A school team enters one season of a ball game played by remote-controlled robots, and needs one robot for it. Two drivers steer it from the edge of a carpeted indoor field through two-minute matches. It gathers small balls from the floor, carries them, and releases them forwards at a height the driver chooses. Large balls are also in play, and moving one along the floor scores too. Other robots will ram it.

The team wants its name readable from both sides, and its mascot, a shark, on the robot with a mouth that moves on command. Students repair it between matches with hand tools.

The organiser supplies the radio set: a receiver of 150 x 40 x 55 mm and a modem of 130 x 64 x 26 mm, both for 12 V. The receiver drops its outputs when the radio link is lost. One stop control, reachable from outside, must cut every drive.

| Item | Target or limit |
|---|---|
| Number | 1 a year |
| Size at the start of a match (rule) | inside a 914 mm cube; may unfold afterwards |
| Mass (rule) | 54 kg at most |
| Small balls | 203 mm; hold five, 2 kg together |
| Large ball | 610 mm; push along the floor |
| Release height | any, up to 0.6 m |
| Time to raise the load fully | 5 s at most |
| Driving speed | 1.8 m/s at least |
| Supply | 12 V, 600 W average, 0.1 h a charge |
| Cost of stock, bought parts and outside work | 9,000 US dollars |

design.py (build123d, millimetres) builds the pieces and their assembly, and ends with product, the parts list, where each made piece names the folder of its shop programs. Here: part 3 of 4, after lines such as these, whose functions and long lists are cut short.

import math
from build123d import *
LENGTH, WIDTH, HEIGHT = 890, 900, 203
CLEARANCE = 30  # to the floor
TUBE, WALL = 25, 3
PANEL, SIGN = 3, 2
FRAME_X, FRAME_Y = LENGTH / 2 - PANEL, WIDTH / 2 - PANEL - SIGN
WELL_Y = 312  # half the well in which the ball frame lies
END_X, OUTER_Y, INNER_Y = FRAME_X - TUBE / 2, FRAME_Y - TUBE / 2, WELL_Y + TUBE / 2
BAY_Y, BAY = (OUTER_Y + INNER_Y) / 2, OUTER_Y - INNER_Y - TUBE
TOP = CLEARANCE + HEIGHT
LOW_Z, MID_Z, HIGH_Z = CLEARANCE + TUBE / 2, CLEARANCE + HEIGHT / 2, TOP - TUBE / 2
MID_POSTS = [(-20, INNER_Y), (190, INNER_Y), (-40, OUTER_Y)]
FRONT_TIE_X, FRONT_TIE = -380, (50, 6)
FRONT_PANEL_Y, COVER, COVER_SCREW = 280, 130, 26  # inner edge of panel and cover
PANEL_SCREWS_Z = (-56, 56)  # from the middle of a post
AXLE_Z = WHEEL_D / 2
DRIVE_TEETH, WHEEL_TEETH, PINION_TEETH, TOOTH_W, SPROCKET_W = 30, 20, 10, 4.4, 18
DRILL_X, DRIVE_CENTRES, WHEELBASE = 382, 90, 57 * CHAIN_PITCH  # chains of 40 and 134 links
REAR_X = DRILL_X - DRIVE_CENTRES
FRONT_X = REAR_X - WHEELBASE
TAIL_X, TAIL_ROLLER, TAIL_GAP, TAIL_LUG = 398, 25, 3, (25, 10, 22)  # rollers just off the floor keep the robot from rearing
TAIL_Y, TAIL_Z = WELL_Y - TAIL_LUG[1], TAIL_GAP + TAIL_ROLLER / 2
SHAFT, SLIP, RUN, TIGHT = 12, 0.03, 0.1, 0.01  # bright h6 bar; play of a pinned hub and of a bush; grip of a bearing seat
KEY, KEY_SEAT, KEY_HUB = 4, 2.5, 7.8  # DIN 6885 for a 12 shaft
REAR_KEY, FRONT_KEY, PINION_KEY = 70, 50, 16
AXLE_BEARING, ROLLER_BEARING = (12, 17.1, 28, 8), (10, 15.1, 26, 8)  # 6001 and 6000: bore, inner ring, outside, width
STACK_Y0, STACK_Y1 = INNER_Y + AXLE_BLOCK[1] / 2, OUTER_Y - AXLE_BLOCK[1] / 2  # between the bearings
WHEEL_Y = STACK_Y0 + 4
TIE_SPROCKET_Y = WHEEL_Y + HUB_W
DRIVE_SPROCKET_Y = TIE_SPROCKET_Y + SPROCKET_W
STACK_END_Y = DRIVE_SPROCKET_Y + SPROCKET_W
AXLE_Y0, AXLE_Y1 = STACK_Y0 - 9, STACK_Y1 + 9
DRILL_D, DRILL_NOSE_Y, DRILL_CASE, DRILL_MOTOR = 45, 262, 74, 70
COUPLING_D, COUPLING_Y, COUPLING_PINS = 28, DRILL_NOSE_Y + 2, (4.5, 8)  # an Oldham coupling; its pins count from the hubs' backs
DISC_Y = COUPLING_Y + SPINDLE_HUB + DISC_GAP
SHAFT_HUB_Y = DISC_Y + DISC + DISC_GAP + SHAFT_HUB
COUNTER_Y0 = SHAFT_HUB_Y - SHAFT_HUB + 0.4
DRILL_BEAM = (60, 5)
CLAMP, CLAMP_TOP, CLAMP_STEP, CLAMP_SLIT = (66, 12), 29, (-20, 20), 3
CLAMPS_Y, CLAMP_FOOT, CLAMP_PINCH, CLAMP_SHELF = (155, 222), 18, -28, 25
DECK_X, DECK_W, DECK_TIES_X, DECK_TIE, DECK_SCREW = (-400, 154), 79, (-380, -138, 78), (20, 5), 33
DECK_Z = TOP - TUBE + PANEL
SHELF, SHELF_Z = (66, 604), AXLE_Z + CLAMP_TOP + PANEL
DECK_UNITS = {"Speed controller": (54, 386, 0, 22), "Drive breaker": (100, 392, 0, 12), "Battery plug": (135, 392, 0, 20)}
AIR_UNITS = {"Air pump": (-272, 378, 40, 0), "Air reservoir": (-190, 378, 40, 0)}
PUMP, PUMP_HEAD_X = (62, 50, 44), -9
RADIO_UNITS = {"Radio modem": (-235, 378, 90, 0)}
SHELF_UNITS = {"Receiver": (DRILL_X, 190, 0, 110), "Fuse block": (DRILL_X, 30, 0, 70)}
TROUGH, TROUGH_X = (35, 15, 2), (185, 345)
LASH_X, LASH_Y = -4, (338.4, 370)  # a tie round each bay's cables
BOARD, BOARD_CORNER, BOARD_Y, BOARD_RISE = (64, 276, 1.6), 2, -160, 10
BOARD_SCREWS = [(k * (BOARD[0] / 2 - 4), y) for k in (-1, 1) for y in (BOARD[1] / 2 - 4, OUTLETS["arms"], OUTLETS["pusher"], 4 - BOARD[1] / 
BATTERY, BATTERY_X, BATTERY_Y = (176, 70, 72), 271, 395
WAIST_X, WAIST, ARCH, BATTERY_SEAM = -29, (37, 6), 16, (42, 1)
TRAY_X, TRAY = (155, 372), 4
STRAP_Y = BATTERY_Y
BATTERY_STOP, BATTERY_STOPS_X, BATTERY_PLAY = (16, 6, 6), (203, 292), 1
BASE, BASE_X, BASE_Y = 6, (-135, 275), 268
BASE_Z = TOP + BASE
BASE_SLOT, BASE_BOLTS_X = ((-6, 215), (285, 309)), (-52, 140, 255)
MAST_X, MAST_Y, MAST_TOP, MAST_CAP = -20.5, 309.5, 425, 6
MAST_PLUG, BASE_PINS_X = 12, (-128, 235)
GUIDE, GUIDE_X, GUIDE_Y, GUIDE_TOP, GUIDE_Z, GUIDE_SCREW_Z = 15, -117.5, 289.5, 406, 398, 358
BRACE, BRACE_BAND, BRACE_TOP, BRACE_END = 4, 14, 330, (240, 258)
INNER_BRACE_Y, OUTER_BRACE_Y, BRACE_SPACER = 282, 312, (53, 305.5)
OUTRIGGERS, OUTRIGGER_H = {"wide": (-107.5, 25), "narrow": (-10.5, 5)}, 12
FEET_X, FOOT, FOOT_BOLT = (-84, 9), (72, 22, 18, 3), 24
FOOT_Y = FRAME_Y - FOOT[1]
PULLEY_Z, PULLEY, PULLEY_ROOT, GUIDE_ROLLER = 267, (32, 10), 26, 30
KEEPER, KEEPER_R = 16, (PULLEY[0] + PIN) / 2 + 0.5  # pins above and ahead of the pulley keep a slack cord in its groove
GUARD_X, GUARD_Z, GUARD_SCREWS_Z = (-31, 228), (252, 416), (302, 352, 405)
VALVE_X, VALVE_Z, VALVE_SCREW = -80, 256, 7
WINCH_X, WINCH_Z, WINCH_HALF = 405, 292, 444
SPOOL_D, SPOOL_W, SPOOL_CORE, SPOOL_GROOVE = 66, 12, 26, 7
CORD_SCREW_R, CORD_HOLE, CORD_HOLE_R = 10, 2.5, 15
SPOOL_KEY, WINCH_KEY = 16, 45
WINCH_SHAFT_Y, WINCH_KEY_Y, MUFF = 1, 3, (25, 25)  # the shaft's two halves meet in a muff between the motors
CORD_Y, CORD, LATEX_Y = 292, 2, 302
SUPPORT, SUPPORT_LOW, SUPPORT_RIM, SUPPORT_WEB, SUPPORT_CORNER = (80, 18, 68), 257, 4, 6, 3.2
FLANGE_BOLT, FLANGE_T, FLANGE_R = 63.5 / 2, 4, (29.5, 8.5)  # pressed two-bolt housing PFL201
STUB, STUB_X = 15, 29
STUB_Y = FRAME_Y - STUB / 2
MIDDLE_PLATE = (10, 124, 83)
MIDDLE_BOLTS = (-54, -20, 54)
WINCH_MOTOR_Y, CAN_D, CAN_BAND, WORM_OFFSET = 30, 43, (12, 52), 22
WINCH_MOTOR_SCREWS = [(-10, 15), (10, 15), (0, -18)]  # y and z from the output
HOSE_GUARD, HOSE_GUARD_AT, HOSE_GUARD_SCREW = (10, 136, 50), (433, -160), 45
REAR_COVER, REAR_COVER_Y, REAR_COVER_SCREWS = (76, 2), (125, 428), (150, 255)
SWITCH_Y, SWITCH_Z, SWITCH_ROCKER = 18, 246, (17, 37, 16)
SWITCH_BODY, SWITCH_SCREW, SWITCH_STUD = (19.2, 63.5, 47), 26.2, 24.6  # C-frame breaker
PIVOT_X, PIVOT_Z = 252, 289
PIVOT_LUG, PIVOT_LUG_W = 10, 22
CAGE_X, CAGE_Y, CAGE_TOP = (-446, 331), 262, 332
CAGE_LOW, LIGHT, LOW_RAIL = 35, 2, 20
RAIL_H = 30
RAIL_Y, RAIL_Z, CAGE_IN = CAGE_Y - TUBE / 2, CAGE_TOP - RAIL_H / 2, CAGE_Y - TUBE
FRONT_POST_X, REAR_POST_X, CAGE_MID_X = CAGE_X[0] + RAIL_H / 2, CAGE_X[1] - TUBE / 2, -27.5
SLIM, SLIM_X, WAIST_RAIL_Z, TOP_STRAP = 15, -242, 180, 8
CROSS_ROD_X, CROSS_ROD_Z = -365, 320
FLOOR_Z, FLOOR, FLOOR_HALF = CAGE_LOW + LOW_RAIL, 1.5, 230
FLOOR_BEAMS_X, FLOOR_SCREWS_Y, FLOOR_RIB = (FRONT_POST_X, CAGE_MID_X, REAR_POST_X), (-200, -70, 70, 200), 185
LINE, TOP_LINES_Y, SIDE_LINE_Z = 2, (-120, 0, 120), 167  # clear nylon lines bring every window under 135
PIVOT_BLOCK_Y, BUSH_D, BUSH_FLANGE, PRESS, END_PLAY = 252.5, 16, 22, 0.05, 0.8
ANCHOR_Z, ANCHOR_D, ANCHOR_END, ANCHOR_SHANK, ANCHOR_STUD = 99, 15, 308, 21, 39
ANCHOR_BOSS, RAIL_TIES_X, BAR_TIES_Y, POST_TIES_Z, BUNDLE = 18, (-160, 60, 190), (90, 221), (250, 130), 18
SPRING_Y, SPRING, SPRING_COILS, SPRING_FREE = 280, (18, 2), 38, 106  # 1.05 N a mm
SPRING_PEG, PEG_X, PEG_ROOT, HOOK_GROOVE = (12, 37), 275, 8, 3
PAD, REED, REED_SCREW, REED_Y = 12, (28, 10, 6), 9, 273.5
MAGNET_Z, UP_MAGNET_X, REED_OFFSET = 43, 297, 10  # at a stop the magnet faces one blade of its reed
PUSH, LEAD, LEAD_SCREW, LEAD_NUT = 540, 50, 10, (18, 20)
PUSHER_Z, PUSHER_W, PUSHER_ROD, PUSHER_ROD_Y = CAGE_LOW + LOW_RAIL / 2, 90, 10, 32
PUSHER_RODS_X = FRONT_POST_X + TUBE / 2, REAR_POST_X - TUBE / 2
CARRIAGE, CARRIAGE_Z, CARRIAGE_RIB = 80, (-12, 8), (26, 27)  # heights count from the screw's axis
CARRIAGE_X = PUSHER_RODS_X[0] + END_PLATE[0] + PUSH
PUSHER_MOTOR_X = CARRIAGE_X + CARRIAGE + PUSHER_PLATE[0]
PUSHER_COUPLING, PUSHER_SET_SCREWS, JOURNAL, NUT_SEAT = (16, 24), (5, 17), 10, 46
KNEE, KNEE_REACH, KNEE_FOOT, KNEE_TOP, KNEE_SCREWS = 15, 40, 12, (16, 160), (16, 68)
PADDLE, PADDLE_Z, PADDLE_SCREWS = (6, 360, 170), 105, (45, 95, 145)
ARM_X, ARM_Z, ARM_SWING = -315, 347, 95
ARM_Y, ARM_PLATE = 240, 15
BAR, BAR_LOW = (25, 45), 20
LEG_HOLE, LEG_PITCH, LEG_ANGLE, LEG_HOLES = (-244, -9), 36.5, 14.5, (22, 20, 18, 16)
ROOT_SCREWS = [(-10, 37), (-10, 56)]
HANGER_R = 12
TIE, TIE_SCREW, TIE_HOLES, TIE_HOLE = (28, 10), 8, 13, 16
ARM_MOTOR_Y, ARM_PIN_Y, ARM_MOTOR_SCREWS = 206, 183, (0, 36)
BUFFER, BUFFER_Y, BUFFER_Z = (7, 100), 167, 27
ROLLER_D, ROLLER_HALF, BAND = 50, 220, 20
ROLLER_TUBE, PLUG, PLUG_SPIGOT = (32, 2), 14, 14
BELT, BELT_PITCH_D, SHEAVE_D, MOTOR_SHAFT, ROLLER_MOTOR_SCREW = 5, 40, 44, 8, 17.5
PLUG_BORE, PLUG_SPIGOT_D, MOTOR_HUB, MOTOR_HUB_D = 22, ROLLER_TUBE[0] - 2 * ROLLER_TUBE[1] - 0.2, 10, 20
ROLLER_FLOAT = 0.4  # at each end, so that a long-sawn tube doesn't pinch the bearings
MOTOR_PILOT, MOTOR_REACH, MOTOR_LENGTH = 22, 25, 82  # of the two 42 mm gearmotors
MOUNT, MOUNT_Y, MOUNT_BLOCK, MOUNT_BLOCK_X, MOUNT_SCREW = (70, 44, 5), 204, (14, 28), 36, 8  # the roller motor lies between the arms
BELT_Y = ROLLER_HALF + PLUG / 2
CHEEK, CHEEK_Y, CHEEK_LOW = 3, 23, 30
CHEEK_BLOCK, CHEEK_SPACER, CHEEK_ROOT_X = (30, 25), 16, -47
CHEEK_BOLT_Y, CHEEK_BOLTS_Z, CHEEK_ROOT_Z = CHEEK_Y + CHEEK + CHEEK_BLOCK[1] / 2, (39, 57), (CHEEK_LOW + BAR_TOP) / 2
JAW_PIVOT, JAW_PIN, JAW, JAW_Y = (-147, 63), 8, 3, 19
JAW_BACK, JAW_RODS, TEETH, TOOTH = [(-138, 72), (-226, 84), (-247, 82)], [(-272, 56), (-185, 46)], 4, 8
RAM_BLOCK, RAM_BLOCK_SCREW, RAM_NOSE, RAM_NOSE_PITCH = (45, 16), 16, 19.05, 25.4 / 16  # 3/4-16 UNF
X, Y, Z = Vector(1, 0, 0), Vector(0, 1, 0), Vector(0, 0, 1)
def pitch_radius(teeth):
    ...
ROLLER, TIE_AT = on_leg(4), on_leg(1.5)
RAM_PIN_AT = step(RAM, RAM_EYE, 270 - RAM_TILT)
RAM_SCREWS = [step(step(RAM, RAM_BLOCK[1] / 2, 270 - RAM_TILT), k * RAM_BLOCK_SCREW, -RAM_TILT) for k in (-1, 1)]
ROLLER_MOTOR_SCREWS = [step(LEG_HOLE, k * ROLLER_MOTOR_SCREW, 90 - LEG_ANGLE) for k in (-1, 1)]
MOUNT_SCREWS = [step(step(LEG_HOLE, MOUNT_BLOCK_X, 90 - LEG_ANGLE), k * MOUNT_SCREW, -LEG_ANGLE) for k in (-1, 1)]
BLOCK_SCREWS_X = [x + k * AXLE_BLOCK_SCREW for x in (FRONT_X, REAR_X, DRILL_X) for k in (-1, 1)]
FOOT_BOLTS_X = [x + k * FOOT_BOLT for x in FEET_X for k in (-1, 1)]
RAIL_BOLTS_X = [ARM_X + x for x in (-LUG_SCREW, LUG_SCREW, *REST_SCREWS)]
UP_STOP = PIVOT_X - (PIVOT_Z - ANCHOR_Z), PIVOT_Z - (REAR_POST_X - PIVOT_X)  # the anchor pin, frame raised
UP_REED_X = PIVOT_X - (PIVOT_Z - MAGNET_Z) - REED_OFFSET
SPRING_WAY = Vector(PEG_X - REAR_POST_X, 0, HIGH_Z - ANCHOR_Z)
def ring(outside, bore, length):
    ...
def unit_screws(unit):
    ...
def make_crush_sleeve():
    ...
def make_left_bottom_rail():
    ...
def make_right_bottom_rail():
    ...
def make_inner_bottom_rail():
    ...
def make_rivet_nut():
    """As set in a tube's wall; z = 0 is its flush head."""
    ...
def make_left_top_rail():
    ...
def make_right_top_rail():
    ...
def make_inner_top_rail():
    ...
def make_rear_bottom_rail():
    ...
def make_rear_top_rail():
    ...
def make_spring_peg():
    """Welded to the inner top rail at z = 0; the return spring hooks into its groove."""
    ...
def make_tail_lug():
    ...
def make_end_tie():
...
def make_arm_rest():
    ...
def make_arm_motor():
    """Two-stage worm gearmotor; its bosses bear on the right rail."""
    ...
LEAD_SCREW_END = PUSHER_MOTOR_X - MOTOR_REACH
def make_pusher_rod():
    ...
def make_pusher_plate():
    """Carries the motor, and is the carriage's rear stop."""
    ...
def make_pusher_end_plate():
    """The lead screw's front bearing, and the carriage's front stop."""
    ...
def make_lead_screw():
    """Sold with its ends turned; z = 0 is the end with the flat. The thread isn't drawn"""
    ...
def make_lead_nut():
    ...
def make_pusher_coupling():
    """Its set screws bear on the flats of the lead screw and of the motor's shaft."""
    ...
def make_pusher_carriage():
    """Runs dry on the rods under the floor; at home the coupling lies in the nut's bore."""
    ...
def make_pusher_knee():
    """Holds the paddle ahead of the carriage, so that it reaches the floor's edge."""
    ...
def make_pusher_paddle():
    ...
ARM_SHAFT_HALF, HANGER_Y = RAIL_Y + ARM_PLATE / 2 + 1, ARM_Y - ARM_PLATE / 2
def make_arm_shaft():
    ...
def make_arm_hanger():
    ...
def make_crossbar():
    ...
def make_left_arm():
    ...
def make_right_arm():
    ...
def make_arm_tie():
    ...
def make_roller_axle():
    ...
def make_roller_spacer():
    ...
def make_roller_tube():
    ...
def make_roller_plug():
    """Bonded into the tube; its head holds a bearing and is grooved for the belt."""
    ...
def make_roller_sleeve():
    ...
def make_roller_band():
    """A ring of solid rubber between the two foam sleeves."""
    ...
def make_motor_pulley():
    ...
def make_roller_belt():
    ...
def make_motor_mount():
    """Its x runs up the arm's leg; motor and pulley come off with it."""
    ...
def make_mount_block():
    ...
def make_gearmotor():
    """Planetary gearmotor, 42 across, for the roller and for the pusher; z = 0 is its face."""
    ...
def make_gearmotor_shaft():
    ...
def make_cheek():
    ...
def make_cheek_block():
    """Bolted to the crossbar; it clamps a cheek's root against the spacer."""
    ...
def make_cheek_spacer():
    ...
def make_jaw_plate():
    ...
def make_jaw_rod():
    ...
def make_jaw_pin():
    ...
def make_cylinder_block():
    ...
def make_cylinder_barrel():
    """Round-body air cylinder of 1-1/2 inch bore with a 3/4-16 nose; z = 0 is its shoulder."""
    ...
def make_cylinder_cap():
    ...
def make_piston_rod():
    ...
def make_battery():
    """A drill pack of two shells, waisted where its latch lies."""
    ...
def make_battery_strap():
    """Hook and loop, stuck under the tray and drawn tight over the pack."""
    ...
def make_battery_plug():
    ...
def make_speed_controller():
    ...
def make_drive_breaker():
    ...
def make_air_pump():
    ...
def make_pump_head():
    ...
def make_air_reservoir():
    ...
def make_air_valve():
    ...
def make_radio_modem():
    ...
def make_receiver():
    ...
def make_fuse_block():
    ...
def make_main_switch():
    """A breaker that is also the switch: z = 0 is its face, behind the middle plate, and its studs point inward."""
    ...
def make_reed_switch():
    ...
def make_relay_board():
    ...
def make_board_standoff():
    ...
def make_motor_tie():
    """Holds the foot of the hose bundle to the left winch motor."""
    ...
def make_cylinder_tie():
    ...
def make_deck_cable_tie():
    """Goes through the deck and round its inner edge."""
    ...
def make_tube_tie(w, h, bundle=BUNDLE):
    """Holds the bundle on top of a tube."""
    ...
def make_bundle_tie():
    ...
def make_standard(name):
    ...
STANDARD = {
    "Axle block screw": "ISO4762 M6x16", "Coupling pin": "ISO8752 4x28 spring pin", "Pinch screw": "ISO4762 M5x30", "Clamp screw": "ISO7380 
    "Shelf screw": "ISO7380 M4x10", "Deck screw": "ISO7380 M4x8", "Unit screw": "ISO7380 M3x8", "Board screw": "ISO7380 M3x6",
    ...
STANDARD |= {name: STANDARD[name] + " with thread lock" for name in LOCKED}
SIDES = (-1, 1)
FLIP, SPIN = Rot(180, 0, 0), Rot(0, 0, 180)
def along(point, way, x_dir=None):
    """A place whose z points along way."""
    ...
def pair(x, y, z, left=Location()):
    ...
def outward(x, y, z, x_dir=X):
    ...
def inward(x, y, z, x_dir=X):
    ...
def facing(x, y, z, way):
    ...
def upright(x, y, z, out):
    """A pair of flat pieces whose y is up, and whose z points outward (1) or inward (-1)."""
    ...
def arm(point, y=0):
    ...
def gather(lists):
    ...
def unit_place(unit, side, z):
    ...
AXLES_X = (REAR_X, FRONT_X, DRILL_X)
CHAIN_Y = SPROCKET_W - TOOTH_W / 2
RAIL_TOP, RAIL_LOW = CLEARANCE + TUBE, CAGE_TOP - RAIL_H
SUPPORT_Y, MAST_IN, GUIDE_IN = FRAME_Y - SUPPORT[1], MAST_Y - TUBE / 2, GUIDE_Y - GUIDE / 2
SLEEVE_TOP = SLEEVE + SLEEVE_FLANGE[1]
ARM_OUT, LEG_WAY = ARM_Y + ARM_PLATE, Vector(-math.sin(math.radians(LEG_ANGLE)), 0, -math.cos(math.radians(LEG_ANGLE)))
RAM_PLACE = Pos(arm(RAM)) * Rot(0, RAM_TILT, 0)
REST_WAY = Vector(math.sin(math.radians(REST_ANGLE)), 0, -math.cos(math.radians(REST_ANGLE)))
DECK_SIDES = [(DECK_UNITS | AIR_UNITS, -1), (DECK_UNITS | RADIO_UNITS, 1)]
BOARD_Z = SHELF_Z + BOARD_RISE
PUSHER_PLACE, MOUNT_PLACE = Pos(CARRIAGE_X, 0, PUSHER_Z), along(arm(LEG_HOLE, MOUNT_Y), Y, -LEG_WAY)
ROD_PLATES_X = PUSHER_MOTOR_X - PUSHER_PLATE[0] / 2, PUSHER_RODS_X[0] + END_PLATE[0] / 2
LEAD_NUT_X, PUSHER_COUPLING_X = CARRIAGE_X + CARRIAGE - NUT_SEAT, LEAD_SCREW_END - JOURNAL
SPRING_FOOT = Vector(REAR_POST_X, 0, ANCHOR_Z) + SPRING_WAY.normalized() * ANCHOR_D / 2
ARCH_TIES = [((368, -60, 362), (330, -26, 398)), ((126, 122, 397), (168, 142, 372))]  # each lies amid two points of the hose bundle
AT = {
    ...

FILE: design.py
    "Corner post": pair(END_X, OUTER_Y, MID_Z, FLIP) + [Pos(-END_X, -OUTER_Y, MID_Z) * SPIN, Pos(-END_X, OUTER_Y, MID_Z) * SPIN * FLIP],
    "Well post": pair(END_X, INNER_Y, MID_Z) + [place * SPIN for place in pair(-END_X, INNER_Y, MID_Z)],
    "Mid post": gather(pair(x, y, MID_Z) for x, y in MID_POSTS),
    "Front tie": [Pos(FRONT_TIE_X, 0, CLEARANCE - FRONT_TIE[1] / 2)],
    "Drill beam": [Pos(DRILL_X, 0, CLEARANCE + DRILL_BEAM[1] / 2)],
    "Deck tie": gather(pair(x, BAY_Y, TOP - TUBE - DECK_TIE[1] / 2) for x in DECK_TIES_X),
    "Battery tray": pair(BATTERY_X, BAY_Y, TOP - TRAY / 2, FLIP),
    "Battery key": pair(BATTERY_X + WAIST_X, BATTERY_Y - 4, TOP + 5),
    "Battery stop": gather(pair(x, BATTERY_Y + k * ((BATTERY[1] + BATTERY_STOP[1]) / 2 + BATTERY_PLAY), TOP + BATTERY_STOP[2] / 2) for k in SIDES for x in BATTERY_STOPS_X),
    "Cable trough": [Pos(sum(TROUGH_X) / 2, side * (WELL_Y + TUBE + TROUGH[0]), TOP - TUBE) * turn for side, turn in zip(SIDES, (Location(), SPIN))],
    "Support stub": gather(pair(WINCH_X + k * STUB_X, STUB_Y, (TOP + SUPPORT_LOW) / 2) for k in SIDES),
    "Spring peg": inward(PEG_X, WELL_Y, HIGH_Z),
    "Tail lug": pair(TAIL_X, TAIL_Y + TAIL_LUG[1] / 2, CLEARANCE - TAIL_LUG[2] / 2),
    "Tail roller": inward(TAIL_X, TAIL_Y - 0.2, TAIL_Z),
    "Tail sleeve": inward(TAIL_X, TAIL_Y, TAIL_Z),
    "Tail screw": inward(TAIL_X, TAIL_Y - SLEEVE_TOP, TAIL_Z),
    "Side plate": pair(0, FRAME_Y + PANEL / 2, MID_Z),
    "Sign panel": pair(0, FRAME_Y + PANEL + SIGN / 2, MID_Z),
    "Rear panel": [Pos(FRAME_X + PANEL / 2, 0, MID_Z)],
    "Front panel": pair(-FRAME_X - PANEL / 2, BAY_Y, MID_Z, FLIP),
    "Left cover": [Pos(-END_X, -BAY_Y, TOP)],
    "Right cover": [Pos(-END_X, BAY_Y, TOP)],
    "Cover screw": gather(facing(-END_X, BAY_Y + k * COVER_SCREW, TOP + PANEL, Z) for k in SIDES),
    "Plate screw": gather(outward(x, FRAME_Y + PANEL, MID_Z + z) for x, z in plate_screws()),
    "Sign screw": gather(outward(x, WIDTH / 2, MID_Z + z) for x, z in sign_screws()),
    "Rear panel screw": gather(facing(LENGTH / 2, y, MID_Z + z, X) for y in (INNER_Y, OUTER_Y) for z in PANEL_SCREWS_Z),
    "Front panel screw": gather(facing(-LENGTH / 2, y, MID_Z + z, -X) for y in (INNER_Y, OUTER_Y) for z in PANEL_SCREWS_Z),
    # Each list of the drive train holds the rear axles, then the front axles, then the countershafts
    "Rear axle": outward(REAR_X, AXLE_Y0, AXLE_Z),
    "Front axle": outward(FRONT_X, AXLE_Y0, AXLE_Z),
    "Countershaft": outward(DRILL_X, COUNTER_Y0, AXLE_Z),
    "Rear key": outward(REAR_X, WHEEL_Y + 1, AXLE_Z),
    "Front key": outward(FRONT_X, WHEEL_Y + 1, AXLE_Z),
    "Pinion key": outward(DRILL_X, DRIVE_SPROCKET_Y + 1, AXLE_Z),
    "Wheel hub": gather(outward(x, WHEEL_Y, AXLE_Z) for x in AXLES_X[:2]),
    "Tyre": gather(outward(x, WHEEL_Y, AXLE_Z) for x in AXLES_X[:2]),
    "Wheel sprocket": gather(outward(x, TIE_SPROCKET_Y, AXLE_Z) for x in AXLES_X[:2]),
    "Drive sprocket": outward(REAR_X, DRIVE_SPROCKET_Y, AXLE_Z),
    "Pinion": outward(DRILL_X, DRIVE_SPROCKET_Y, AXLE_Z),
    "Wheel spacer": gather(outward(x, STACK_Y0, AXLE_Z) for x in AXLES_X[:2]),
    "Chain spacer": gather(outward(x, STACK_END_Y, AXLE_Z) for x in AXLES_X[::2]),
    "Front spacer": outward(FRONT_X, DRIVE_SPROCKET_Y, AXLE_Z),
    "Pinion spacer": outward(DRILL_X, STACK_Y0, AXLE_Z),
    "Axle bearing inner": gather(inward(x, STACK_Y0, AXLE_Z) + outward(x, STACK_Y1, AXLE_Z) for x in AXLES_X),
    "Axle bearing outer": gather(inward(x, STACK_Y0, AXLE_Z) + outward(x, STACK_Y1, AXLE_Z) for x in AXLES_X),
    "Axle block": gather(upright(x, STACK_Y0, AXLE_Z, 1) + upright(x, STACK_Y1, AXLE_Z, -1) for x in AXLES_X),
    "Axle block screw": gather(facing(x, y, RAIL_TOP - WALL, -Z) for x in BLOCK_SCREWS_X for y in (INNER_Y, OUTER_Y)),
    "Wheel chain": outward(FRONT_X, TIE_SPROCKET_Y + CHAIN_Y, AXLE_Z),
    "Drive chain": outward(REAR_X, DRIVE_SPROCKET_Y + CHAIN_Y, AXLE_Z),
    "Drill gearbox": outward(DRILL_X, DRILL_NOSE_Y, AXLE_Z),
    "Drill motor": outward(DRILL_X, DRILL_NOSE_Y - DRILL_CASE, AXLE_Z),
    "Drill spindle": outward(DRILL_X, DRILL_NOSE_Y, AXLE_Z),
    "Coupling": outward(DRILL_X, COUPLING_Y, AXLE_Z),
    "Coupling disc": outward(DRILL_X, DISC_Y, AXLE_Z),
    "Coupling hub": inward(DRILL_X, SHAFT_HUB_Y, AXLE_Z),
    "Coupling pin": gather(facing(DRILL_X - COUPLING_D / 2, y, AXLE_Z, X) for y in (COUPLING_Y + COUPLING_PINS[0], SHAFT_HUB_Y - COUPLING_PINS[1])),
    "Drill clamp": [along((DRILL_X, side * y, AXLE_Z), -Y, X) for y in CLAMPS_Y for side in SIDES],
    "Pinch screw": gather(facing(DRILL_X + CLAMP_PINCH, y, AXLE_Z + CLAMP_STEP[1], Z) for y in CLAMPS_Y),
    "Clamp screw": gather(facing(DRILL_X + k * CLAMP_FOOT, y, CLEARANCE, -Z) for y in CLAMPS_Y for k in SIDES),
    # Supply, controls and air
    "Air deck": [Pos(0, -BAY_Y, DECK_Z - PANEL / 2)],
    "Radio deck": [Pos(0, BAY_Y, DECK_Z - PANEL / 2)],
    "Deck screw": gather(facing(x, BAY_Y + k * DECK_SCREW, DECK_Z, Z) for x in DECK_TIES_X for k in SIDES),
    "Deck cable tie": [along((LASH_X, side * sum(LASH_Y) / 2, DECK_Z - PANEL), X, Y) for side in SIDES],
    "Control shelf": [Pos(DRILL_X, 0, SHELF_Z - PANEL / 2)],
    "Shelf screw": gather(facing(DRILL_X + CLAMP_SHELF, y, SHELF_Z, Z) for y in CLAMPS_Y),
    **{name: pair(*unit[:2], DECK_Z) for name, unit in DECK_UNITS.items()},
    **{name: [unit_place(unit, -1, DECK_Z)] for name, unit in AIR_UNITS.items()},
    **{name: [unit_place(unit, 1, DECK_Z)] for name, unit in RADIO_UNITS.items()},
    **{name: [unit_place(unit, 1, SHELF_Z)] for name, unit in SHELF_UNITS.items()},
    "Pump head": [unit_place(AIR_UNITS["Air pump"], -1, DECK_Z) * Pos(PUMP_HEAD_X, 0, PUMP[2])],
    "Unit screw": [along((x, side * y, DECK_Z - PANEL), -Z) for units, side in DECK_SIDES for unit in units.values() for x, y in unit_screws(unit)]
    + [along((x, y, SHELF_Z - PANEL), -Z) for unit in SHELF_UNITS.values() for x, y in unit_screws(unit)]
    + [along((DRILL_X + x, BOARD_Y + y, SHELF_Z - PANEL), -Z) for x, y in BOARD_SCREWS],
    "Relay board": [Pos(DRILL_X, BOARD_Y, BOARD_Z)],
    "Board standoff": [Pos(DRILL_X + x, BOARD_Y + y, SHELF_Z) for x, y in BOARD_SCREWS],
    "Board screw": [Pos(DRILL_X + x, BOARD_Y + y, BOARD_Z + BOARD[2]) for x, y in BOARD_SCREWS],
    "Battery": pair(BATTERY_X, BATTERY_Y, TOP),
    "Battery strap": pair(BATTERY_X, STRAP_Y, TOP),
    "Air valve": [Pos(VALVE_X, -WIDE_OUTRIGGER_Y - 16, VALVE_Z)],
    "Valve screw": [along((VALVE_X + k * VALVE_SCREW, BRACE - WIDE_OUTRIGGER_Y, VALVE_Z), Y) for k in SIDES],
    "Reed switch": [Pos(x, -REED_Y, z + REED[2] / 2) for x, z in ((FRONT_TIE_X, CLEARANCE), (UP_REED_X, BASE_Z))],
    "Reed screw": [Pos(x + k * REED_SCREW, -REED_Y, z + REED[2]) for x, z in ((FRONT_TIE_X, CLEARANCE), (UP_REED_X, BASE_Z)) for k in SIDES],
    "Limit magnet": [along((x, -CAGE_Y, MAGNET_Z), -Y) for x in (FRONT_TIE_X + REED_OFFSET, UP_MAGNET_X)],
    # Mast frames
    "Mast base": pair(0, INNER_Y, TOP + BASE / 2, FLIP),
    "Mast": pair(MAST_X, MAST_Y, (MAST_TOP + BASE_Z) / 2),
    "Mast plug": outward(MAST_X, MAST_IN, PULLEY_Z),
    "Mast cap": pair(MAST_X, MAST_Y, MAST_TOP + MAST_CAP / 2),
    "Guide post": pair(GUIDE_X, GUIDE_Y, (GUIDE_TOP + BASE_Z) / 2),
    "Link plate": pair(0, WIDE_OUTRIGGER_Y - BRACE / 2, BASE_Z),
    "Inner brace": pair(0, INNER_BRACE_Y, BASE_Z),
    "Outer brace": pair(0, OUTER_BRACE_Y, BASE_Z),
    "Brace spacer": outward(BRACE_SPACER[0], INNER_BRACE_Y + BRACE / 2, BRACE_SPACER[1]),
    "Brace screw": inward(BRACE_SPACER[0], INNER_BRACE_Y - BRACE / 2, BRACE_SPACER[1]) + outward(BRACE_SPACER[0], OUTER_BRACE_Y + BRACE / 2, BRACE_SPACER[1]),
    "Pivot lug": pair(PIVOT_X, BASE_Y + PIVOT_LUG / 2, PIVOT_Z),
    "Wide outrigger": pair(OUTRIGGERS["wide"][0], (FOOT_Y + WIDE_OUTRIGGER_Y) / 2, BASE_Z + OUTRIGGER_H / 2),
    "Narrow outrigger": pair(OUTRIGGERS["narrow"][0], (FOOT_Y + NARROW_OUTRIGGER_Y) / 2, BASE_Z + OUTRIGGER_H / 2),
    "Outrigger foot": gather(pair(x, FOOT_Y, TOP, SPIN) for x in FEET_X),
    "Base bolt": gather(facing(x, INNER_Y, BASE_Z, Z) for x in BASE_BOLTS_X),
    "Base pin": gather(facing(x, INNER_Y, BASE_Z, -Z) for x in BASE_PINS_X),
    "Foot bolt": gather(facing(x, OUTER_Y, TOP + FOOT[3], Z) for x in FOOT_BOLTS_X),
    "Rivet nut": gather(facing(x, y, TOP, Z) for places, y in ((BASE_BOLTS_X, INNER_Y), (FOOT_BOLTS_X, OUTER_Y)) for x in places),
    "Pulley sleeve": inward(MAST_X, MAST_IN, PULLEY_Z) + inward(GUIDE_X, GUIDE_IN, GUIDE_Z) + facing(MAST_X, MAST_Y, MAST_TOP + MAST_CAP, Z),
    "Cord pulley": inward(MAST_X, MAST_IN - 0.2, PULLEY_Z),
    "Cord keeper": gather(inward(x, MAST_IN + BRACE + 1, z) for x, z in ((MAST_X, PULLEY_Z + KEEPER_R), (MAST_X - KEEPER_R, PULLEY_Z))),
    "Guide roller": inward(GUIDE_X, GUIDE_IN - 0.2, GUIDE_Z),
    "Pulley screw": inward(MAST_X, MAST_IN - SLEEVE_TOP, PULLEY_Z),
    "Guide screw": inward(GUIDE_X, GUIDE_IN - SLEEVE_TOP, GUIDE_Z),
    "Peg screw": facing(MAST_X, MAST_Y, MAST_TOP + MAST_CAP + SLEEVE_TOP, Z),
    "Stow screw": outward(GUIDE_X, GUIDE_Y + GUIDE / 2, GUIDE_SCREW_Z),
    "Guard": pair(MAST_X, NARROW_OUTRIGGER_Y + PANEL / 2, BASE_Z),
    "Guard screw": gather(outward(MAST_X, NARROW_OUTRIGGER_Y + PANEL, z) for z in GUARD_SCREWS_Z),
    "Down pad": facing(FRONT_TIE_X, RAIL_Y, CLEARANCE, -Z),
    "Up pad": facing(UP_STOP[0], BASE_Y + PAD / 2 + 1, TOP, Z),
    # Winch
    "Winch shaft": outward(WINCH_X, WINCH_SHAFT_Y, WINCH_Z, Z),
    "Winch muff": [along((WINCH_X, -MUFF[1] / 2, WINCH_Z), Y, Z)],
    "Spool": outward(WINCH_X, CORD_Y - SPOOL_W / 2, WINCH_Z, Z),
    "Spool key": outward(WINCH_X, CORD_Y - SPOOL_KEY / 2, WINCH_Z, Z),
    "Spool set screw": facing(WINCH_X, CORD_Y, WINCH_Z + SHAFT / 2 - KEY_SEAT + KEY + 5, Z),
    "Cord screw": inward(WINCH_X, CORD_Y - SPOOL_W / 2, WINCH_Z - CORD_SCREW_R),
    "Shaft support": upright(WINCH_X, SUPPORT_Y, WINCH_Z, 1),
    "Support screw": gather(facing(WINCH_X + k * STUB_X, STUB_Y, SUPPORT_LOW + SUPPORT_RIM, Z) for k in SIDES),
    "Flange housing": outward(WINCH_X, SUPPORT_Y, WINCH_Z),
    "Flange insert": outward(WINCH_X, SUPPORT_Y, WINCH_Z, Z),
    "Flange screw": gather(inward(WINCH_X + k * FLANGE_BOLT, SUPPORT_Y - FLANGE_T, WINCH_Z) for k in SIDES),
    "Insert set screw": facing(WINCH_X, SUPPORT_Y - 14, WINCH_Z + 10, Z),
    "Middle plate": [Pos(END_X, 0, TOP)],
    "Middle plate screw": [along((END_X, y, TOP - WALL), -Z) for y in MIDDLE_BOLTS],
    "Winch motor": pair(WINCH_X, WINCH_MOTOR_Y, WINCH_Z),
    "Winch motor hub": outward(WINCH_X, WINCH_MOTOR_Y, WINCH_Z, Z),
    "Winch key": outward(WINCH_X, WINCH_KEY_Y, WINCH_Z, Z),
    "Winch motor screw": [along((END_X + MIDDLE_PLATE[0] / 2, side * WINCH_MOTOR_Y + y, WINCH_Z + z), X) for side in SIDES for y, z in WINCH_MOTOR_SCREWS],
    "Main switch": [along((END_X - MIDDLE_PLATE[0] / 2, SWITCH_Y, SWITCH_Z), X, Z)],
    "Switch screw": [along((END_X + MIDDLE_PLATE[0] / 2, SWITCH_Y + k * SWITCH_SCREW, SWITCH_Z), X) for k in SIDES],
    "Hose guard": [Pos(*HOSE_GUARD_AT, TOP + HOSE_GUARD[2] / 2)],
    "Hose guard screw": [along((HOSE_GUARD_AT[0], HOSE_GUARD_AT[1] + k * HOSE_GUARD_SCREW, TOP - WALL), -Z) for k in SIDES],
    "Rear cover": [Pos(END_X, 0, TOP + REAR_COVER[1] / 2)],

    "Rear cover screw": [Pos(END_X, y, TOP + REAR_COVER[1]) for y in REAR_COVER_SCREWS],
    "Motor tie": [along((WINCH_X - WORM_OFFSET, -WINCH_MOTOR_Y, WINCH_Z + 32), Z, -Y)],
    "Bundle tie": [along((Vector(a) + Vector(b)) / 2, Vector(b) - Vector(a)) for a, b in ARCH_TIES],
    # Ball frame
    "Left frame rail": [Pos(RAIL_MIDDLE, -RAIL_Y, RAIL_Z)],
    "Right frame rail": [Pos(RAIL_MIDDLE, RAIL_Y, RAIL_Z)],
    "Frame rear post": pair(REAR_POST_X, RAIL_Y, (CAGE_TOP + CAGE_LOW) / 2),
    "Frame front post": pair(FRONT_POST_X, RAIL_Y, (RAIL_LOW + CAGE_LOW) / 2),
    "Frame mid post": pair(CAGE_MID_X, RAIL_Y, (RAIL_LOW + FLOOR_Z) / 2),
    "Frame slim post": pair(SLIM_X, CAGE_Y - SLIM / 2, (RAIL_LOW + FLOOR_Z) / 2),
    "Frame bottom rail": pair(sum(BOTTOM_RAIL_X) / 2, RAIL_Y, CAGE_LOW + LOW_RAIL / 2),
    "Frame waist rail": pair(sum(WAIST_RAIL_X) / 2, RAIL_Y, WAIST_RAIL_Z),
    "Frame top beam": [Pos(REAR_POST_X, 0, RAIL_Z)],
    "Frame waist beam": [Pos(REAR_POST_X, 0, WAIST_RAIL_Z)],
    "Frame floor beam": [Pos(FRONT_POST_X, 0, PUSHER_Z), Pos(REAR_POST_X, 0, PUSHER_Z) * SPIN],
    "Frame floor rib": pair(CAGE_MID_X, CAGE_IN - FLOOR_RIB / 2, PUSHER_Z, SPIN),
    "Frame top strap": [Pos(CAGE_MID_X, 0, CAGE_TOP - TOP_STRAP / 2)],
    "Frame cross rod": [along((CROSS_ROD_X, -CAGE_IN, CROSS_ROD_Z), Y)],
    "Frame floor": [Pos(0, 0, FLOOR_Z)],
    "Floor screw": [Pos(x, y, FLOOR_Z + FLOOR) for x in FLOOR_BEAMS_X for y in FLOOR_SCREWS_Y],
    "Top line": [along((0, y, CROSS_ROD_Z), -Y, X) for y in TOP_LINES_Y],
    "Side line": pair(0, RAIL_Y - 2 * LINE, SIDE_LINE_Z, FLIP),
    "Pivot block": pair(PIVOT_X, PIVOT_BLOCK_Y, PIVOT_Z),
    "Pivot bush": outward(PIVOT_X, PIVOT_BLOCK_Y + TUBE / 2, PIVOT_Z),
    "Pivot screw": inward(PIVOT_X, BASE_Y, PIVOT_Z),
    "Pivot nut": outward(PIVOT_X, BASE_Y + PIVOT_LUG, PIVOT_Z),
    "Anchor boss": outward(REAR_POST_X, CAGE_IN, ANCHOR_Z),
    "Rail tie": [along((x, RAIL_Y, RAIL_Z), X, Y) for x in RAIL_TIES_X],
    "Anchor pin": outward(REAR_POST_X, CAGE_Y, ANCHOR_Z),
    "Anchor nut": inward(REAR_POST_X, CAGE_IN, ANCHOR_Z),
    "Return spring": facing(SPRING_FOOT.X, SPRING_Y, SPRING_FOOT.Z, SPRING_WAY),
    "Post tie": [along((REAR_POST_X, RAIL_Y, z), Z, -Y) for z in POST_TIES_Z],
    "Arm lug": pair(ARM_X, RAIL_Y, ARM_Z),
    "Arm bush": inward(ARM_X, RAIL_Y - ARM_PLATE / 2, ARM_Z),
    "Lug screw": gather(facing(x, RAIL_Y, CAGE_TOP - LIGHT, -Z) for x in RAIL_BOLTS_X[:2]),
    "Arm rest": pair(ARM_X, RAIL_Y, ARM_Z),
    "Rest screw": gather(facing(x, RAIL_Y, CAGE_TOP - LIGHT, -Z) for x in RAIL_BOLTS_X[2:]),
    "Rest pad": facing(*arm(REST_PAD_AT, RAIL_Y), REST_WAY),
    "Arm motor": [Pos(ARM_X, ARM_MOTOR_Y, ARM_Z)],
    "Arm motor screw": [along((ARM_X + x, CAGE_IN + LIGHT, RAIL_Z), Y) for x in ARM_MOTOR_SCREWS],
    # Pusher
    "Pusher rod": facing(PUSHER_RODS_X[0], PUSHER_ROD_Y, PUSHER_Z, X),
    "Pusher rod screw": gather(facing(x + k * WALL, PUSHER_ROD_Y, PUSHER_Z, k * X) for x, k in zip(PUSHER_RODS_X, SIDES)),
    "Pusher plate": [Pos(ROD_PLATES_X[0], 0, PUSHER_Z)],
    "Pusher end plate": [Pos(ROD_PLATES_X[1], 0, PUSHER_Z)],
    "Pusher set screw": gather(outward(x, PUSHER_W / 2, PUSHER_Z) for x in ROD_PLATES_X),
    "Pusher motor": [along((PUSHER_MOTOR_X, 0, PUSHER_Z), X, Y)],
    "Pusher motor shaft": [along((LEAD_SCREW_END, 0, PUSHER_Z), X, Z)],
    "Pusher motor screw": facing(CARRIAGE_X + CARRIAGE, ROLLER_MOTOR_SCREW, PUSHER_Z, -X),
    "Pusher coupling": [along((PUSHER_COUPLING_X, 0, PUSHER_Z), X, Z)],
    "Coupling set screw": [Pos(PUSHER_COUPLING_X + x, 0, PUSHER_Z + MOTOR_SHAFT / 2 + 3) for x in PUSHER_SET_SCREWS],
    "Lead screw": [along((LEAD_SCREW_END, 0, PUSHER_Z), -X, Z)],
    "Lead nut": [along((LEAD_NUT_X, 0, PUSHER_Z), X)],
    "Lead nut screw": [Pos(LEAD_NUT_X + LEAD_NUT[1] / 2, 0, PUSHER_Z + LEAD_NUT[0] / 2 + 16)],
    "Pusher carriage": [PUSHER_PLACE],
    "Pusher knee": [PUSHER_PLACE],
    "Knee screw": [PUSHER_PLACE * Pos(x, 0, CARRIAGE_RIB[1] + KNEE_FOOT) for x in KNEE_SCREWS],
    "Pusher paddle": [PUSHER_PLACE * Pos(-KNEE_REACH - PADDLE[0] / 2, 0, PADDLE_Z)],
    "Paddle screw": [PUSHER_PLACE * along((-KNEE_REACH - PADDLE[0], 0, z), -X) for z in PADDLE_SCREWS],
    # Arms
    "Arm shaft": [along((ARM_X, -ARM_SHAFT_HALF, ARM_Z), Y, X)],
    "Arm motor hub": [along((ARM_X, ARM_MOTOR_Y, ARM_Z), -Y, X)],
    "Arm motor pin": [along((ARM_X - 10, ARM_PIN_Y, ARM_Z), X)],
    "Arm hanger": pair(ARM_X, HANGER_Y, ARM_Z),
    "Hanger pin": facing(ARM_X - HANGER_R, HANGER_Y, ARM_Z, X),
    "Crossbar": [Pos(arm((-BAR[0] / 2, BAR_LOW + BAR[1] / 2)))],
    "Crossbar buffer": outward(*arm((BUFFER[0] / 2, BUFFER_Z), BUFFER_Y - BUFFER[1] / 2)),
    "Crossbar tie": [along(arm((-BAR[0] / 2, BAR_LOW + BAR[1] / 2), y), Y, -X) for y in BAR_TIES_Y],
    "Left arm": [Pos(ARM_X, -ARM_Y - ARM_PLATE / 2, ARM_Z)],
    "Right arm": [Pos(ARM_X, ARM_Y + ARM_PLATE / 2, ARM_Z)],
    "Root screw": gather(outward(*arm(point, ARM_OUT)) for point in ROOT_SCREWS),
    "Arm tie": [Pos(arm(TIE_AT))],
    "Tie screw": gather(outward(*arm((TIE_AT[0] + k * TIE_SCREW, TIE_AT[1]), ARM_OUT)) for k in SIDES),
    "Roller axle": [along(arm(ROLLER, -ARM_Y), Y)],
    "Roller screw": outward(*arm(ROLLER, ARM_OUT)),
    "Roller spacer": inward(*arm(ROLLER, ARM_Y - ROLLER_FLOAT)),
    "Roller bearing inner": inward(*arm(ROLLER, ROLLER_HALF + PLUG)),
    "Roller bearing outer": inward(*arm(ROLLER, ROLLER_HALF + PLUG)),
    "Roller tube": [along(arm(ROLLER, -ROLLER_HALF), Y)],
    "Roller plug": outward(*arm(ROLLER, ROLLER_HALF)),
    "Roller sleeve": outward(*arm(ROLLER, BAND / 2)),
    "Roller band": [along(arm(ROLLER, -BAND / 2), Y)],
    "Motor mount": [MOUNT_PLACE],
    "Mount block": [MOUNT_PLACE * Pos(MOUNT_BLOCK_X, 0, (ARM_Y - MOUNT_Y + MOUNT[2]) / 2)],
    "Mount screw": [along(arm(point, MOUNT_Y), -Y) for point in MOUNT_SCREWS],
    "Roller motor": [along(arm(LEG_HOLE, MOUNT_Y), -Y, LEG_WAY)],
    "Roller motor shaft": [along(arm(LEG_HOLE, MOUNT_Y + MOTOR_REACH), -Y, -X)],
    "Roller motor screw": [along(arm(point, MOUNT_Y + MOUNT[2]), Y) for point in ROLLER_MOTOR_SCREWS],
    "Motor pulley": [along(arm(LEG_HOLE, ROLLER_HALF), Y, -X)],
    "Pulley set screw": [along(arm((LEG_HOLE[0] - MOTOR_SHAFT / 2 - 5, LEG_HOLE[1]), ROLLER_HALF - MOTOR_HUB / 2), -X)],
    "Roller belt": [along(arm(LEG_HOLE, BELT_Y), Y, LEG_WAY)],
    # Jaw
    "Cheek": pair(ARM_X, CHEEK_Y + CHEEK / 2, ARM_Z),
    "Cheek block": pair(*arm((-BAR[0] - CHEEK_BLOCK[0] / 2, CHEEK_ROOT_Z), CHEEK_BOLT_Y)),
    "Cheek spacer": [Pos(arm((CHEEK_ROOT_X, CHEEK_ROOT_Z)))],
    "Cheek bolt": gather(facing(*arm((0, z), CHEEK_BOLT_Y), X) for z in CHEEK_BOLTS_Z),
    "Crossbar sleeve": gather(facing(*arm((-WALL, z), CHEEK_BOLT_Y), -X) for z in CHEEK_BOLTS_Z),
    "Cheek root screw": gather(outward(*arm((CHEEK_ROOT_X, z), CHEEK_BOLT_Y + CHEEK_BLOCK[1] / 2)) for z in CHEEK_BOLTS_Z),
    "Cheek screw": gather(outward(*arm(point, CHEEK_Y + CHEEK)) for point in (*RAM_SCREWS, JAW_PIVOT)),
    "Jaw plate": pair(ARM_X, JAW_Y + JAW / 2, ARM_Z),
    "Jaw rod": [along(arm(point, -JAW_Y), Y) for point in JAW_RODS],
    "Jaw pin": [along(arm(JAW_PIVOT, -CHEEK_Y), Y)],
    "Cylinder block": [RAM_PLACE * Pos(0, 0, -RAM_BLOCK[1] / 2)],
    "Cylinder barrel": [RAM_PLACE],
    "Cylinder cap": [RAM_PLACE],
    "Piston rod": [RAM_PLACE],
    "Rod pin": [along(arm(RAM_PIN_AT, 0.5 - CHEEK_Y), Y)],
    "Cylinder tie": [RAM_PLACE * Pos(0, 0, 57)],
}
COPIES = {}


def placed(name, piece=None):
    """All copies of a piece; a standard part is built from its catalogue name."""
    piece = piece or make_standard(STANDARD[name])
    COPIES[name] = [place * piece for place in AT[name]]
    return COPIES[name]


if __name__ == "__main__":
    assembly = Compound(children=[
        *placed("Left bottom rail", make_left_bottom_rail()),  # Left bottom rail
        *placed("Right bottom rail", make_right_bottom_rail()),  # Right bottom rail
        *placed("Inner bottom rail", make_inner_bottom_rail()),  # Inner bottom rail
        *placed("Left top rail", make_left_top_rail()),  # Left top rail
        *placed("Right top rail", make_right_top_rail()),  # Right top rail
        *placed("Inner top rail", make_inner_top_rail()),  # Inner top rail
        *placed("Rear bottom rail", make_rear_bottom_rail()),  # Rear bottom rail
        *placed("Rear top rail", make_rear_top_rail()),  # Rear top rail
        *placed("End tie", make_end_tie()),  # End tie
        *placed("Cover tie", make_cover_tie()),  # Cover tie
        *placed("Corner post", make_corner_post()),  # Corner post
        *placed("Well post", make_well_post()),  # Well post
        *placed("Mid post", make_mid_post()),  # Mid post
        *placed("Front tie", make_front_tie()),  # Front tie
        *placed("Drill beam", make_drill_beam()),  # Drill beam
        *placed("Deck tie", make_deck_tie()),  # Deck tie
        *placed("Battery tray", make_battery_tray()),  # Battery tray
        *placed("Battery key", make_battery_key()),  # Battery key
        *placed("Battery stop", make_battery_stop()),  # Battery stop
        *placed("Cable trough", make_cable_trough()),  # Cable trough
        *placed("Support stub", make_support_stub()),  # Support stub
        *placed("Spring peg", make_spring_peg()),  # Spring peg
        *placed("Tail lug", make_tail_lug()),  # Tail lug
        *placed("Tail roller", make_tail_roller()),  # Tail roller
        *placed("Tail sleeve", make_pulley_sleeve()),  # Tail sleeve
        *placed("Tail screw"),  # Tail screw
        *placed("Side plate", make_side_plate()),  # Side plate
        *placed("Sign panel", make_sign_panel()),  # Sign panel
        *placed("Rear panel", make_rear_panel()),  # Rear panel
        *placed("Front panel", make_front_panel()),  # Front panel
        *placed("Left cover", make_left_cover()),  # Left cover
        *placed("Right cover", make_right_cover()),  # Right cover
        *placed("Cover screw"),  # Cover screw
        *placed("Plate screw"),  # Plate screw
        *placed("Sign screw"),  # Sign screw
        *placed("Rear panel screw"),  # Rear panel screw
        *placed("Front panel screw"),  # Front panel screw
        *placed("Rear axle", make_rear_axle()),  # Rear axle
        *placed("Front axle", make_front_axle()),  # Front axle
        *placed("Countershaft", make_countershaft()),  # Countershaft
        *placed("Rear key", make_key(REAR_KEY)),  # Rear key
        *placed("Front key", make_key(FRONT_KEY)),  # Front key
        *placed("Pinion key", make_key(PINION_KEY)),  # Pinion key
        *placed("Wheel hub", make_wheel_hub()),  # Wheel hub
        *placed("Tyre", make_tyre()),  # Tyre
        *placed("Wheel sprocket", make_sprocket(WHEEL_TEETH, 40)),  # Wheel sprocket
        *placed("Drive sprocket", make_sprocket(DRIVE_TEETH, 40)),  # Drive sprocket
        *placed("Pinion", make_sprocket(PINION_TEETH, 20)),  # Pinion
        *placed("Wheel spacer", make_wheel_spacer()),  # Wheel spacer
        *placed("Chain spacer", make_chain_spacer()),  # Chain spacer
        *placed("Front spacer", make_front_spacer()),  # Front spacer
        *placed("Pinion spacer", make_pinion_spacer()),  # Pinion spacer
        *placed("Axle bearing inner", make_inner_ring(AXLE_BEARING)),  # Axle bearing inner
        *placed("Axle bearing outer", make_outer_ring(AXLE_BEARING)),  # Axle bearing outer
        *placed("Axle block", make_axle_block()),  # Axle block
        *placed("Axle block screw"),  # Axle block screw
        *placed("Wheel chain", make_chain(pitch_radius(WHEEL_TEETH), pitch_radius(WHEEL_TEETH), WHEELBASE)),  # Wheel chain
        *placed("Drive chain", make_chain(pitch_radius(DRIVE_TEETH), pitch_radius(PINION_TEETH), DRIVE_CENTRES)),  # Drive chain
        *placed("Drill gearbox", make_drill_gearbox()),  # Drill gearbox
        *placed("Drill motor", make_drill_motor()),  # Drill motor
        *placed("Drill spindle", make_drill_spindle()),  # Drill spindle
        *placed("Coupling", make_coupling()),  # Coupling
        *placed("Coupling disc", make_coupling_disc()),  # Coupling disc
        *placed("Coupling hub", make_coupling_hub()),  # Coupling hub
        *placed("Coupling pin"),  # Coupling pin
        *placed("Drill clamp", make_drill_clamp()),  # Drill clamp
        *placed("Pinch screw"),  # Pinch screw
        *placed("Clamp screw"),  # Clamp screw
        *placed("Air deck", make_air_deck()),  # Air deck
        *placed("Radio deck", make_radio_deck()),  # Radio deck
        *placed("Deck screw"),  # Deck screw
        *placed("Deck cable tie", make_deck_cable_tie()),  # Deck cable tie
        *placed("Control shelf", make_control_shelf()),  # Control shelf
        *placed("Shelf screw"),  # Shelf screw
        *placed("Speed controller", make_speed_controller()),  # Speed controller
        *placed("Drive breaker", make_drive_breaker()),  # Drive breaker
        *placed("Battery plug", make_battery_plug()),  # Battery plug
        *placed("Air pump", make_air_pump()),  # Air pump
        *placed("Air reservoir", make_air_reservoir()),  # Air reservoir
        *placed("Radio modem", make_radio_modem()),  # Radio modem
        *placed("Receiver", make_receiver()),  # Receiver
        *placed("Fuse block", make_fuse_block()),  # Fuse block
        *placed("Pump head", make_pump_head()),  # Pump head
        *placed("Unit screw"),  # Unit screw
        *placed("Relay board", make_relay_board()),  # Relay board
        *placed("Board standoff", make_board_standoff()),  # Board standoff
        *placed("Board screw"),  # Board screw
        *placed("Battery", make_battery()),  # Battery
        *placed("Battery strap", make_battery_strap()),  # Battery strap
        *placed("Air valve", make_air_valve()),  # Air valve
        *placed("Valve screw"),  # Valve screw
        *placed("Reed switch", make_reed_switch()),  # Reed switch
        *placed("Reed screw"),  # Reed screw
        *placed("Limit magnet"),  # Limit magnet
        *placed("Mast base", make_mast_base()),  # Mast base
        *placed("Mast", make_mast()),  # Mast
        *placed("Mast plug", make_mast_plug()),  # Mast plug
        *placed("Mast cap", make_mast_cap()),  # Mast cap
        *placed("Guide post", make_guide_post()),  # Guide post
        *placed("Link plate", make_link_plate()),  # Link plate
        *placed("Inner brace", make_inner_brace()),  # Inner brace
        *placed("Outer brace", make_outer_brace()),  # Outer brace
        *placed("Brace spacer", make_brace_spacer()),  # Brace spacer
        *placed("Brace screw"),  # Brace screw
        *placed("Pivot lug", make_pivot_lug()),  # Pivot lug
        *placed("Wide outrigger", make_wide_outrigger()),  # Wide outrigger
        *placed("Narrow outrigger", make_narrow_outrigger()),  # Narrow outrigger
        *placed("Outrigger foot", make_outrigger_foot()),  # Outrigger foot
        *placed("Base bolt"),  # Base bolt
        *placed("Base pin"),  # Base pin
        *placed("Foot bolt"),  # Foot bolt
        *placed("Rivet nut", make_rivet_nut()),  # Rivet nut
        *placed("Pulley sleeve", make_pulley_sleeve()),  # Pulley sleeve
        *placed("Cord pulley", make_cord_pulley()),  # Cord pulley
        *placed("Cord keeper"),  # Cord keeper
        *placed("Guide roller", make_guide_roller()),  # Guide roller
        *placed("Pulley screw"),  # Pulley screw
        *placed("Guide screw"),  # Guide screw
        *placed("Peg screw"),  # Peg screw
        *placed("Stow screw"),  # Stow screw
        *placed("Guard", make_guard()),  # Guard
        *placed("Guard screw"),  # Guard screw
        *placed("Down pad"),  # Down pad
        *placed("Up pad"),  # Up pad
        *placed("Winch shaft", make_winch_shaft()),  # Winch shaft
        *placed("Winch muff", make_winch_muff()),  # Winch muff
        *placed("Spool", make_spool()),  # Spool
        *placed("Spool key", make_key(SPOOL_KEY)),  # Spool key
        *placed("Spool set screw"),  # Spool set screw
        *placed("Cord screw"),  # Cord screw
        *placed("Shaft support", make_shaft_support()),  # Shaft support
        *placed("Support screw"),  # Support screw
        *placed("Flange housing", make_flange_housing()),  # Flange housing
        *placed("Flange insert", make_flange_insert()),  # Flange insert
        *placed("Flange screw"),  # Flange screw
        *placed("Insert set screw"),  # Insert set screw
        *placed("Middle plate", make_middle_plate()),  # Middle plate
        *placed("Middle plate screw"),  # Middle plate screw
        *placed("Winch motor", make_winch_motor()),  # Winch motor
        *placed("Winch motor hub", make_winch_motor_hub()),  # Winch motor hub
        *placed("Winch key", make_key(WINCH_KEY)),  # Winch key
        *placed("Winch motor screw"),  # Winch motor screw
        *placed("Main switch", make_main_switch()),  # Main switch
        *placed("Switch screw"),  # Switch screw
        *placed("Hose guard", make_hose_guard()),  # Hose guard
        *placed("Hose guard screw"),  # Hose guard screw
        *placed("Rear cover", make_rear_cover()),  # Rear cover
        *placed("Rear cover screw"),  # Rear cover screw
        *placed("Motor tie", make_motor_tie()),  # Motor tie
        *placed("Bundle tie", make_bundle_tie()),  # Bundle tie
        *placed("Left frame rail", make_left_frame_rail()),  # Left frame rail
        *placed("Right frame rail", make_right_frame_rail()),  # Right frame rail
        *placed("Frame rear post", make_frame_rear_post()),  # Frame rear post
        *placed("Frame front post", make_frame_front_post()),  # Frame front post
        *placed("Frame mid post", make_frame_mid_post()),  # Frame mid post
        *placed("Frame slim post", make_frame_slim_post()),  # Frame slim post
        *placed("Frame bottom rail", make_frame_bottom_rail()),  # Frame bottom rail
        *placed("Frame waist rail", make_frame_waist_rail()),  # Frame waist rail
        *placed("Frame top beam", make_frame_top_beam()),  # Frame top beam
        *placed("Frame waist beam", make_frame_waist_beam()),  # Frame waist beam
        *placed("Frame floor beam", make_frame_floor_beam()),  # Frame floor beam
        *placed("Frame floor rib", make_frame_floor_rib()),  # Frame floor rib
        *placed("Frame top strap", make_frame_top_strap()),  # Frame top strap
        *placed("Frame cross rod", make_frame_cross_rod()),  # Frame cross rod
        *placed("Frame floor", make_frame_floor()),  # Frame floor
        *placed("Floor screw"),  # Floor screw
        *placed("Top line", make_top_line()),  # Top line
        *placed("Side line", make_side_line()),  # Side line
        *placed("Pivot block", make_pivot_block()),  # Pivot block
        *placed("Pivot bush", make_pivot_bush()),  # Pivot bush
        *placed("Pivot screw", make_pivot_screw()),  # Pivot screw
        *placed("Pivot nut"),  # Pivot nut
        *placed("Anchor boss", make_anchor_boss()),  # Anchor boss
        *placed("Rail tie", make_tube_tie(TUBE, RAIL_H)),  # Rail tie
        *placed("Anchor pin", make_anchor_pin()),  # Anchor pin
        *placed("Anchor nut"),  # Anchor nut
        *placed("Return spring", make_return_spring()),  # Return spring
        *placed("Post tie", make_tube_tie(TUBE, TUBE, BUNDLE / 2)),  # Post tie
        *placed("Arm lug", make_arm_lug()),  # Arm lug
        *placed("Arm bush", make_arm_bush()),  # Arm bush
        *placed("Lug screw"),  # Lug screw
        *placed("Arm rest", make_arm_rest()),  # Arm rest
        *placed("Rest screw"),  # Rest screw
        *placed("Rest pad"),  # Rest pad
        *placed("Arm motor", make_arm_motor()),  # Arm motor
        *placed("Arm motor screw"),  # Arm motor screw
        *placed("Pusher rod", make_pusher_rod()),  # Pusher rod
        *placed("Pusher rod screw"),  # Pusher rod screw
        *placed("Pusher plate", make_pusher_plate()),  # Pusher plate
        *placed("Pusher end plate", make_pusher_end_plate()),  # Pusher end plate
        *placed("Pusher set screw"),  # Pusher set screw
        *placed("Pusher motor", make_gearmotor()),  # Pusher motor
        *placed("Pusher motor shaft", make_gearmotor_shaft()),  # Pusher motor shaft
        *placed("Pusher motor screw"),  # Pusher motor screw
        *placed("Pusher coupling", make_pusher_coupling()),  # Pusher coupling
        *placed("Coupling set screw"),  # Coupling set screw
        *placed("Lead screw", make_lead_screw()),  # Lead screw
        *placed("Lead nut", make_lead_nut()),  # Lead nut
        *placed("Lead nut screw"),  # Lead nut screw
        *placed("Pusher carriage", make_pusher_carriage()),  # Pusher carriage
        *placed("Pusher knee", make_pusher_knee()),  # Pusher knee
        *placed("Knee screw"),  # Knee screw
        *placed("Pusher paddle", make_pusher_paddle()),  # Pusher paddle
        *placed("Paddle screw"),  # Paddle screw
        *placed("Arm shaft", make_arm_shaft()),  # Arm shaft
        *placed("Arm motor hub", make_arm_motor_hub()),  # Arm motor hub
        *placed("Arm motor pin"),  # Arm motor pin
        *placed("Arm hanger", make_arm_hanger()),  # Arm hanger
        *placed("Hanger pin"),  # Hanger pin
        *placed("Crossbar", make_crossbar()),  # Crossbar
        *placed("Crossbar buffer", ring(BUFFER[0], 3, BUFFER[1])),  # Crossbar buffer
        *placed("Crossbar tie", make_tube_tie(*BAR)),  # Crossbar tie
        *placed("Left arm", make_left_arm()),  # Left arm
        *placed("Right arm", make_right_arm()),  # Right arm
        *placed("Root screw"),  # Root screw
        *placed("Arm tie", make_arm_tie()),  # Arm tie
        *placed("Tie screw"),  # Tie screw
        *placed("Roller axle", make_roller_axle()),  # Roller axle
        *placed("Roller screw"),  # Roller screw
        *placed("Roller spacer", make_roller_spacer()),  # Roller spacer
        *placed("Roller bearing inner", make_inner_ring(ROLLER_BEARING)),  # Roller bearing inner
        *placed("Roller bearing outer", make_outer_ring(ROLLER_BEARING)),  # Roller bearing outer
        *placed("Roller tube", make_roller_tube()),  # Roller tube
        *placed("Roller plug", make_roller_plug()),  # Roller plug
        *placed("Roller sleeve", make_roller_sleeve()),  # Roller sleeve
        *placed("Roller band", make_roller_band()),  # Roller band
        *placed("Motor mount", make_motor_mount()),  # Motor mount
        *placed("Mount block", make_mount_block()),  # Mount block
        *placed("Mount screw"),  # Mount screw
        *placed("Roller motor", make_gearmotor()),  # Roller motor
        *placed("Roller motor shaft", make_gearmotor_shaft()),  # Roller motor shaft
        *placed("Roller motor screw"),  # Roller motor screw
        *placed("Motor pulley", make_motor_pulley()),  # Motor pulley
        *placed("Pulley set screw"),  # Pulley set screw
        *placed("Roller belt", make_roller_belt()),  # Roller belt
        *placed("Cheek", make_cheek()),  # Cheek
        *placed("Cheek block", make_cheek_block()),  # Cheek block
        *placed("Cheek spacer", make_cheek_spacer()),  # Cheek spacer
        *placed("Cheek bolt"),  # Cheek bolt
        *placed("Crossbar sleeve", make_crush_sleeve()),  # Crossbar sleeve
        *placed("Cheek root screw"),  # Cheek root screw
        *placed("Cheek screw"),  # Cheek screw
        *placed("Jaw plate", make_jaw_plate()),  # Jaw plate
        *placed("Jaw rod", make_jaw_rod()),  # Jaw rod
        *placed("Jaw pin", make_jaw_pin()),  # Jaw pin
        *placed("Cylinder block", make_cylinder_block()),  # Cylinder block
        *placed("Cylinder barrel", make_cylinder_barrel()),  # Cylinder barrel
        *placed("Cylinder cap", make_cylinder_cap()),  # Cylinder cap
        *placed("Piston rod", make_piston_rod()),  # Piston rod
        *placed("Rod pin"),  # Rod pin
        *placed("Cylinder tie", make_cylinder_tie()),  # Cylinder tie
    ])

    def every(*names):
        return [f"{name}-{k + 1}" for name in names for k in range(len(AT[name]))]

    def place_of(copy):
        name, _, number = copy.rpartition("-")
        return AT[name][int(number) - 1]
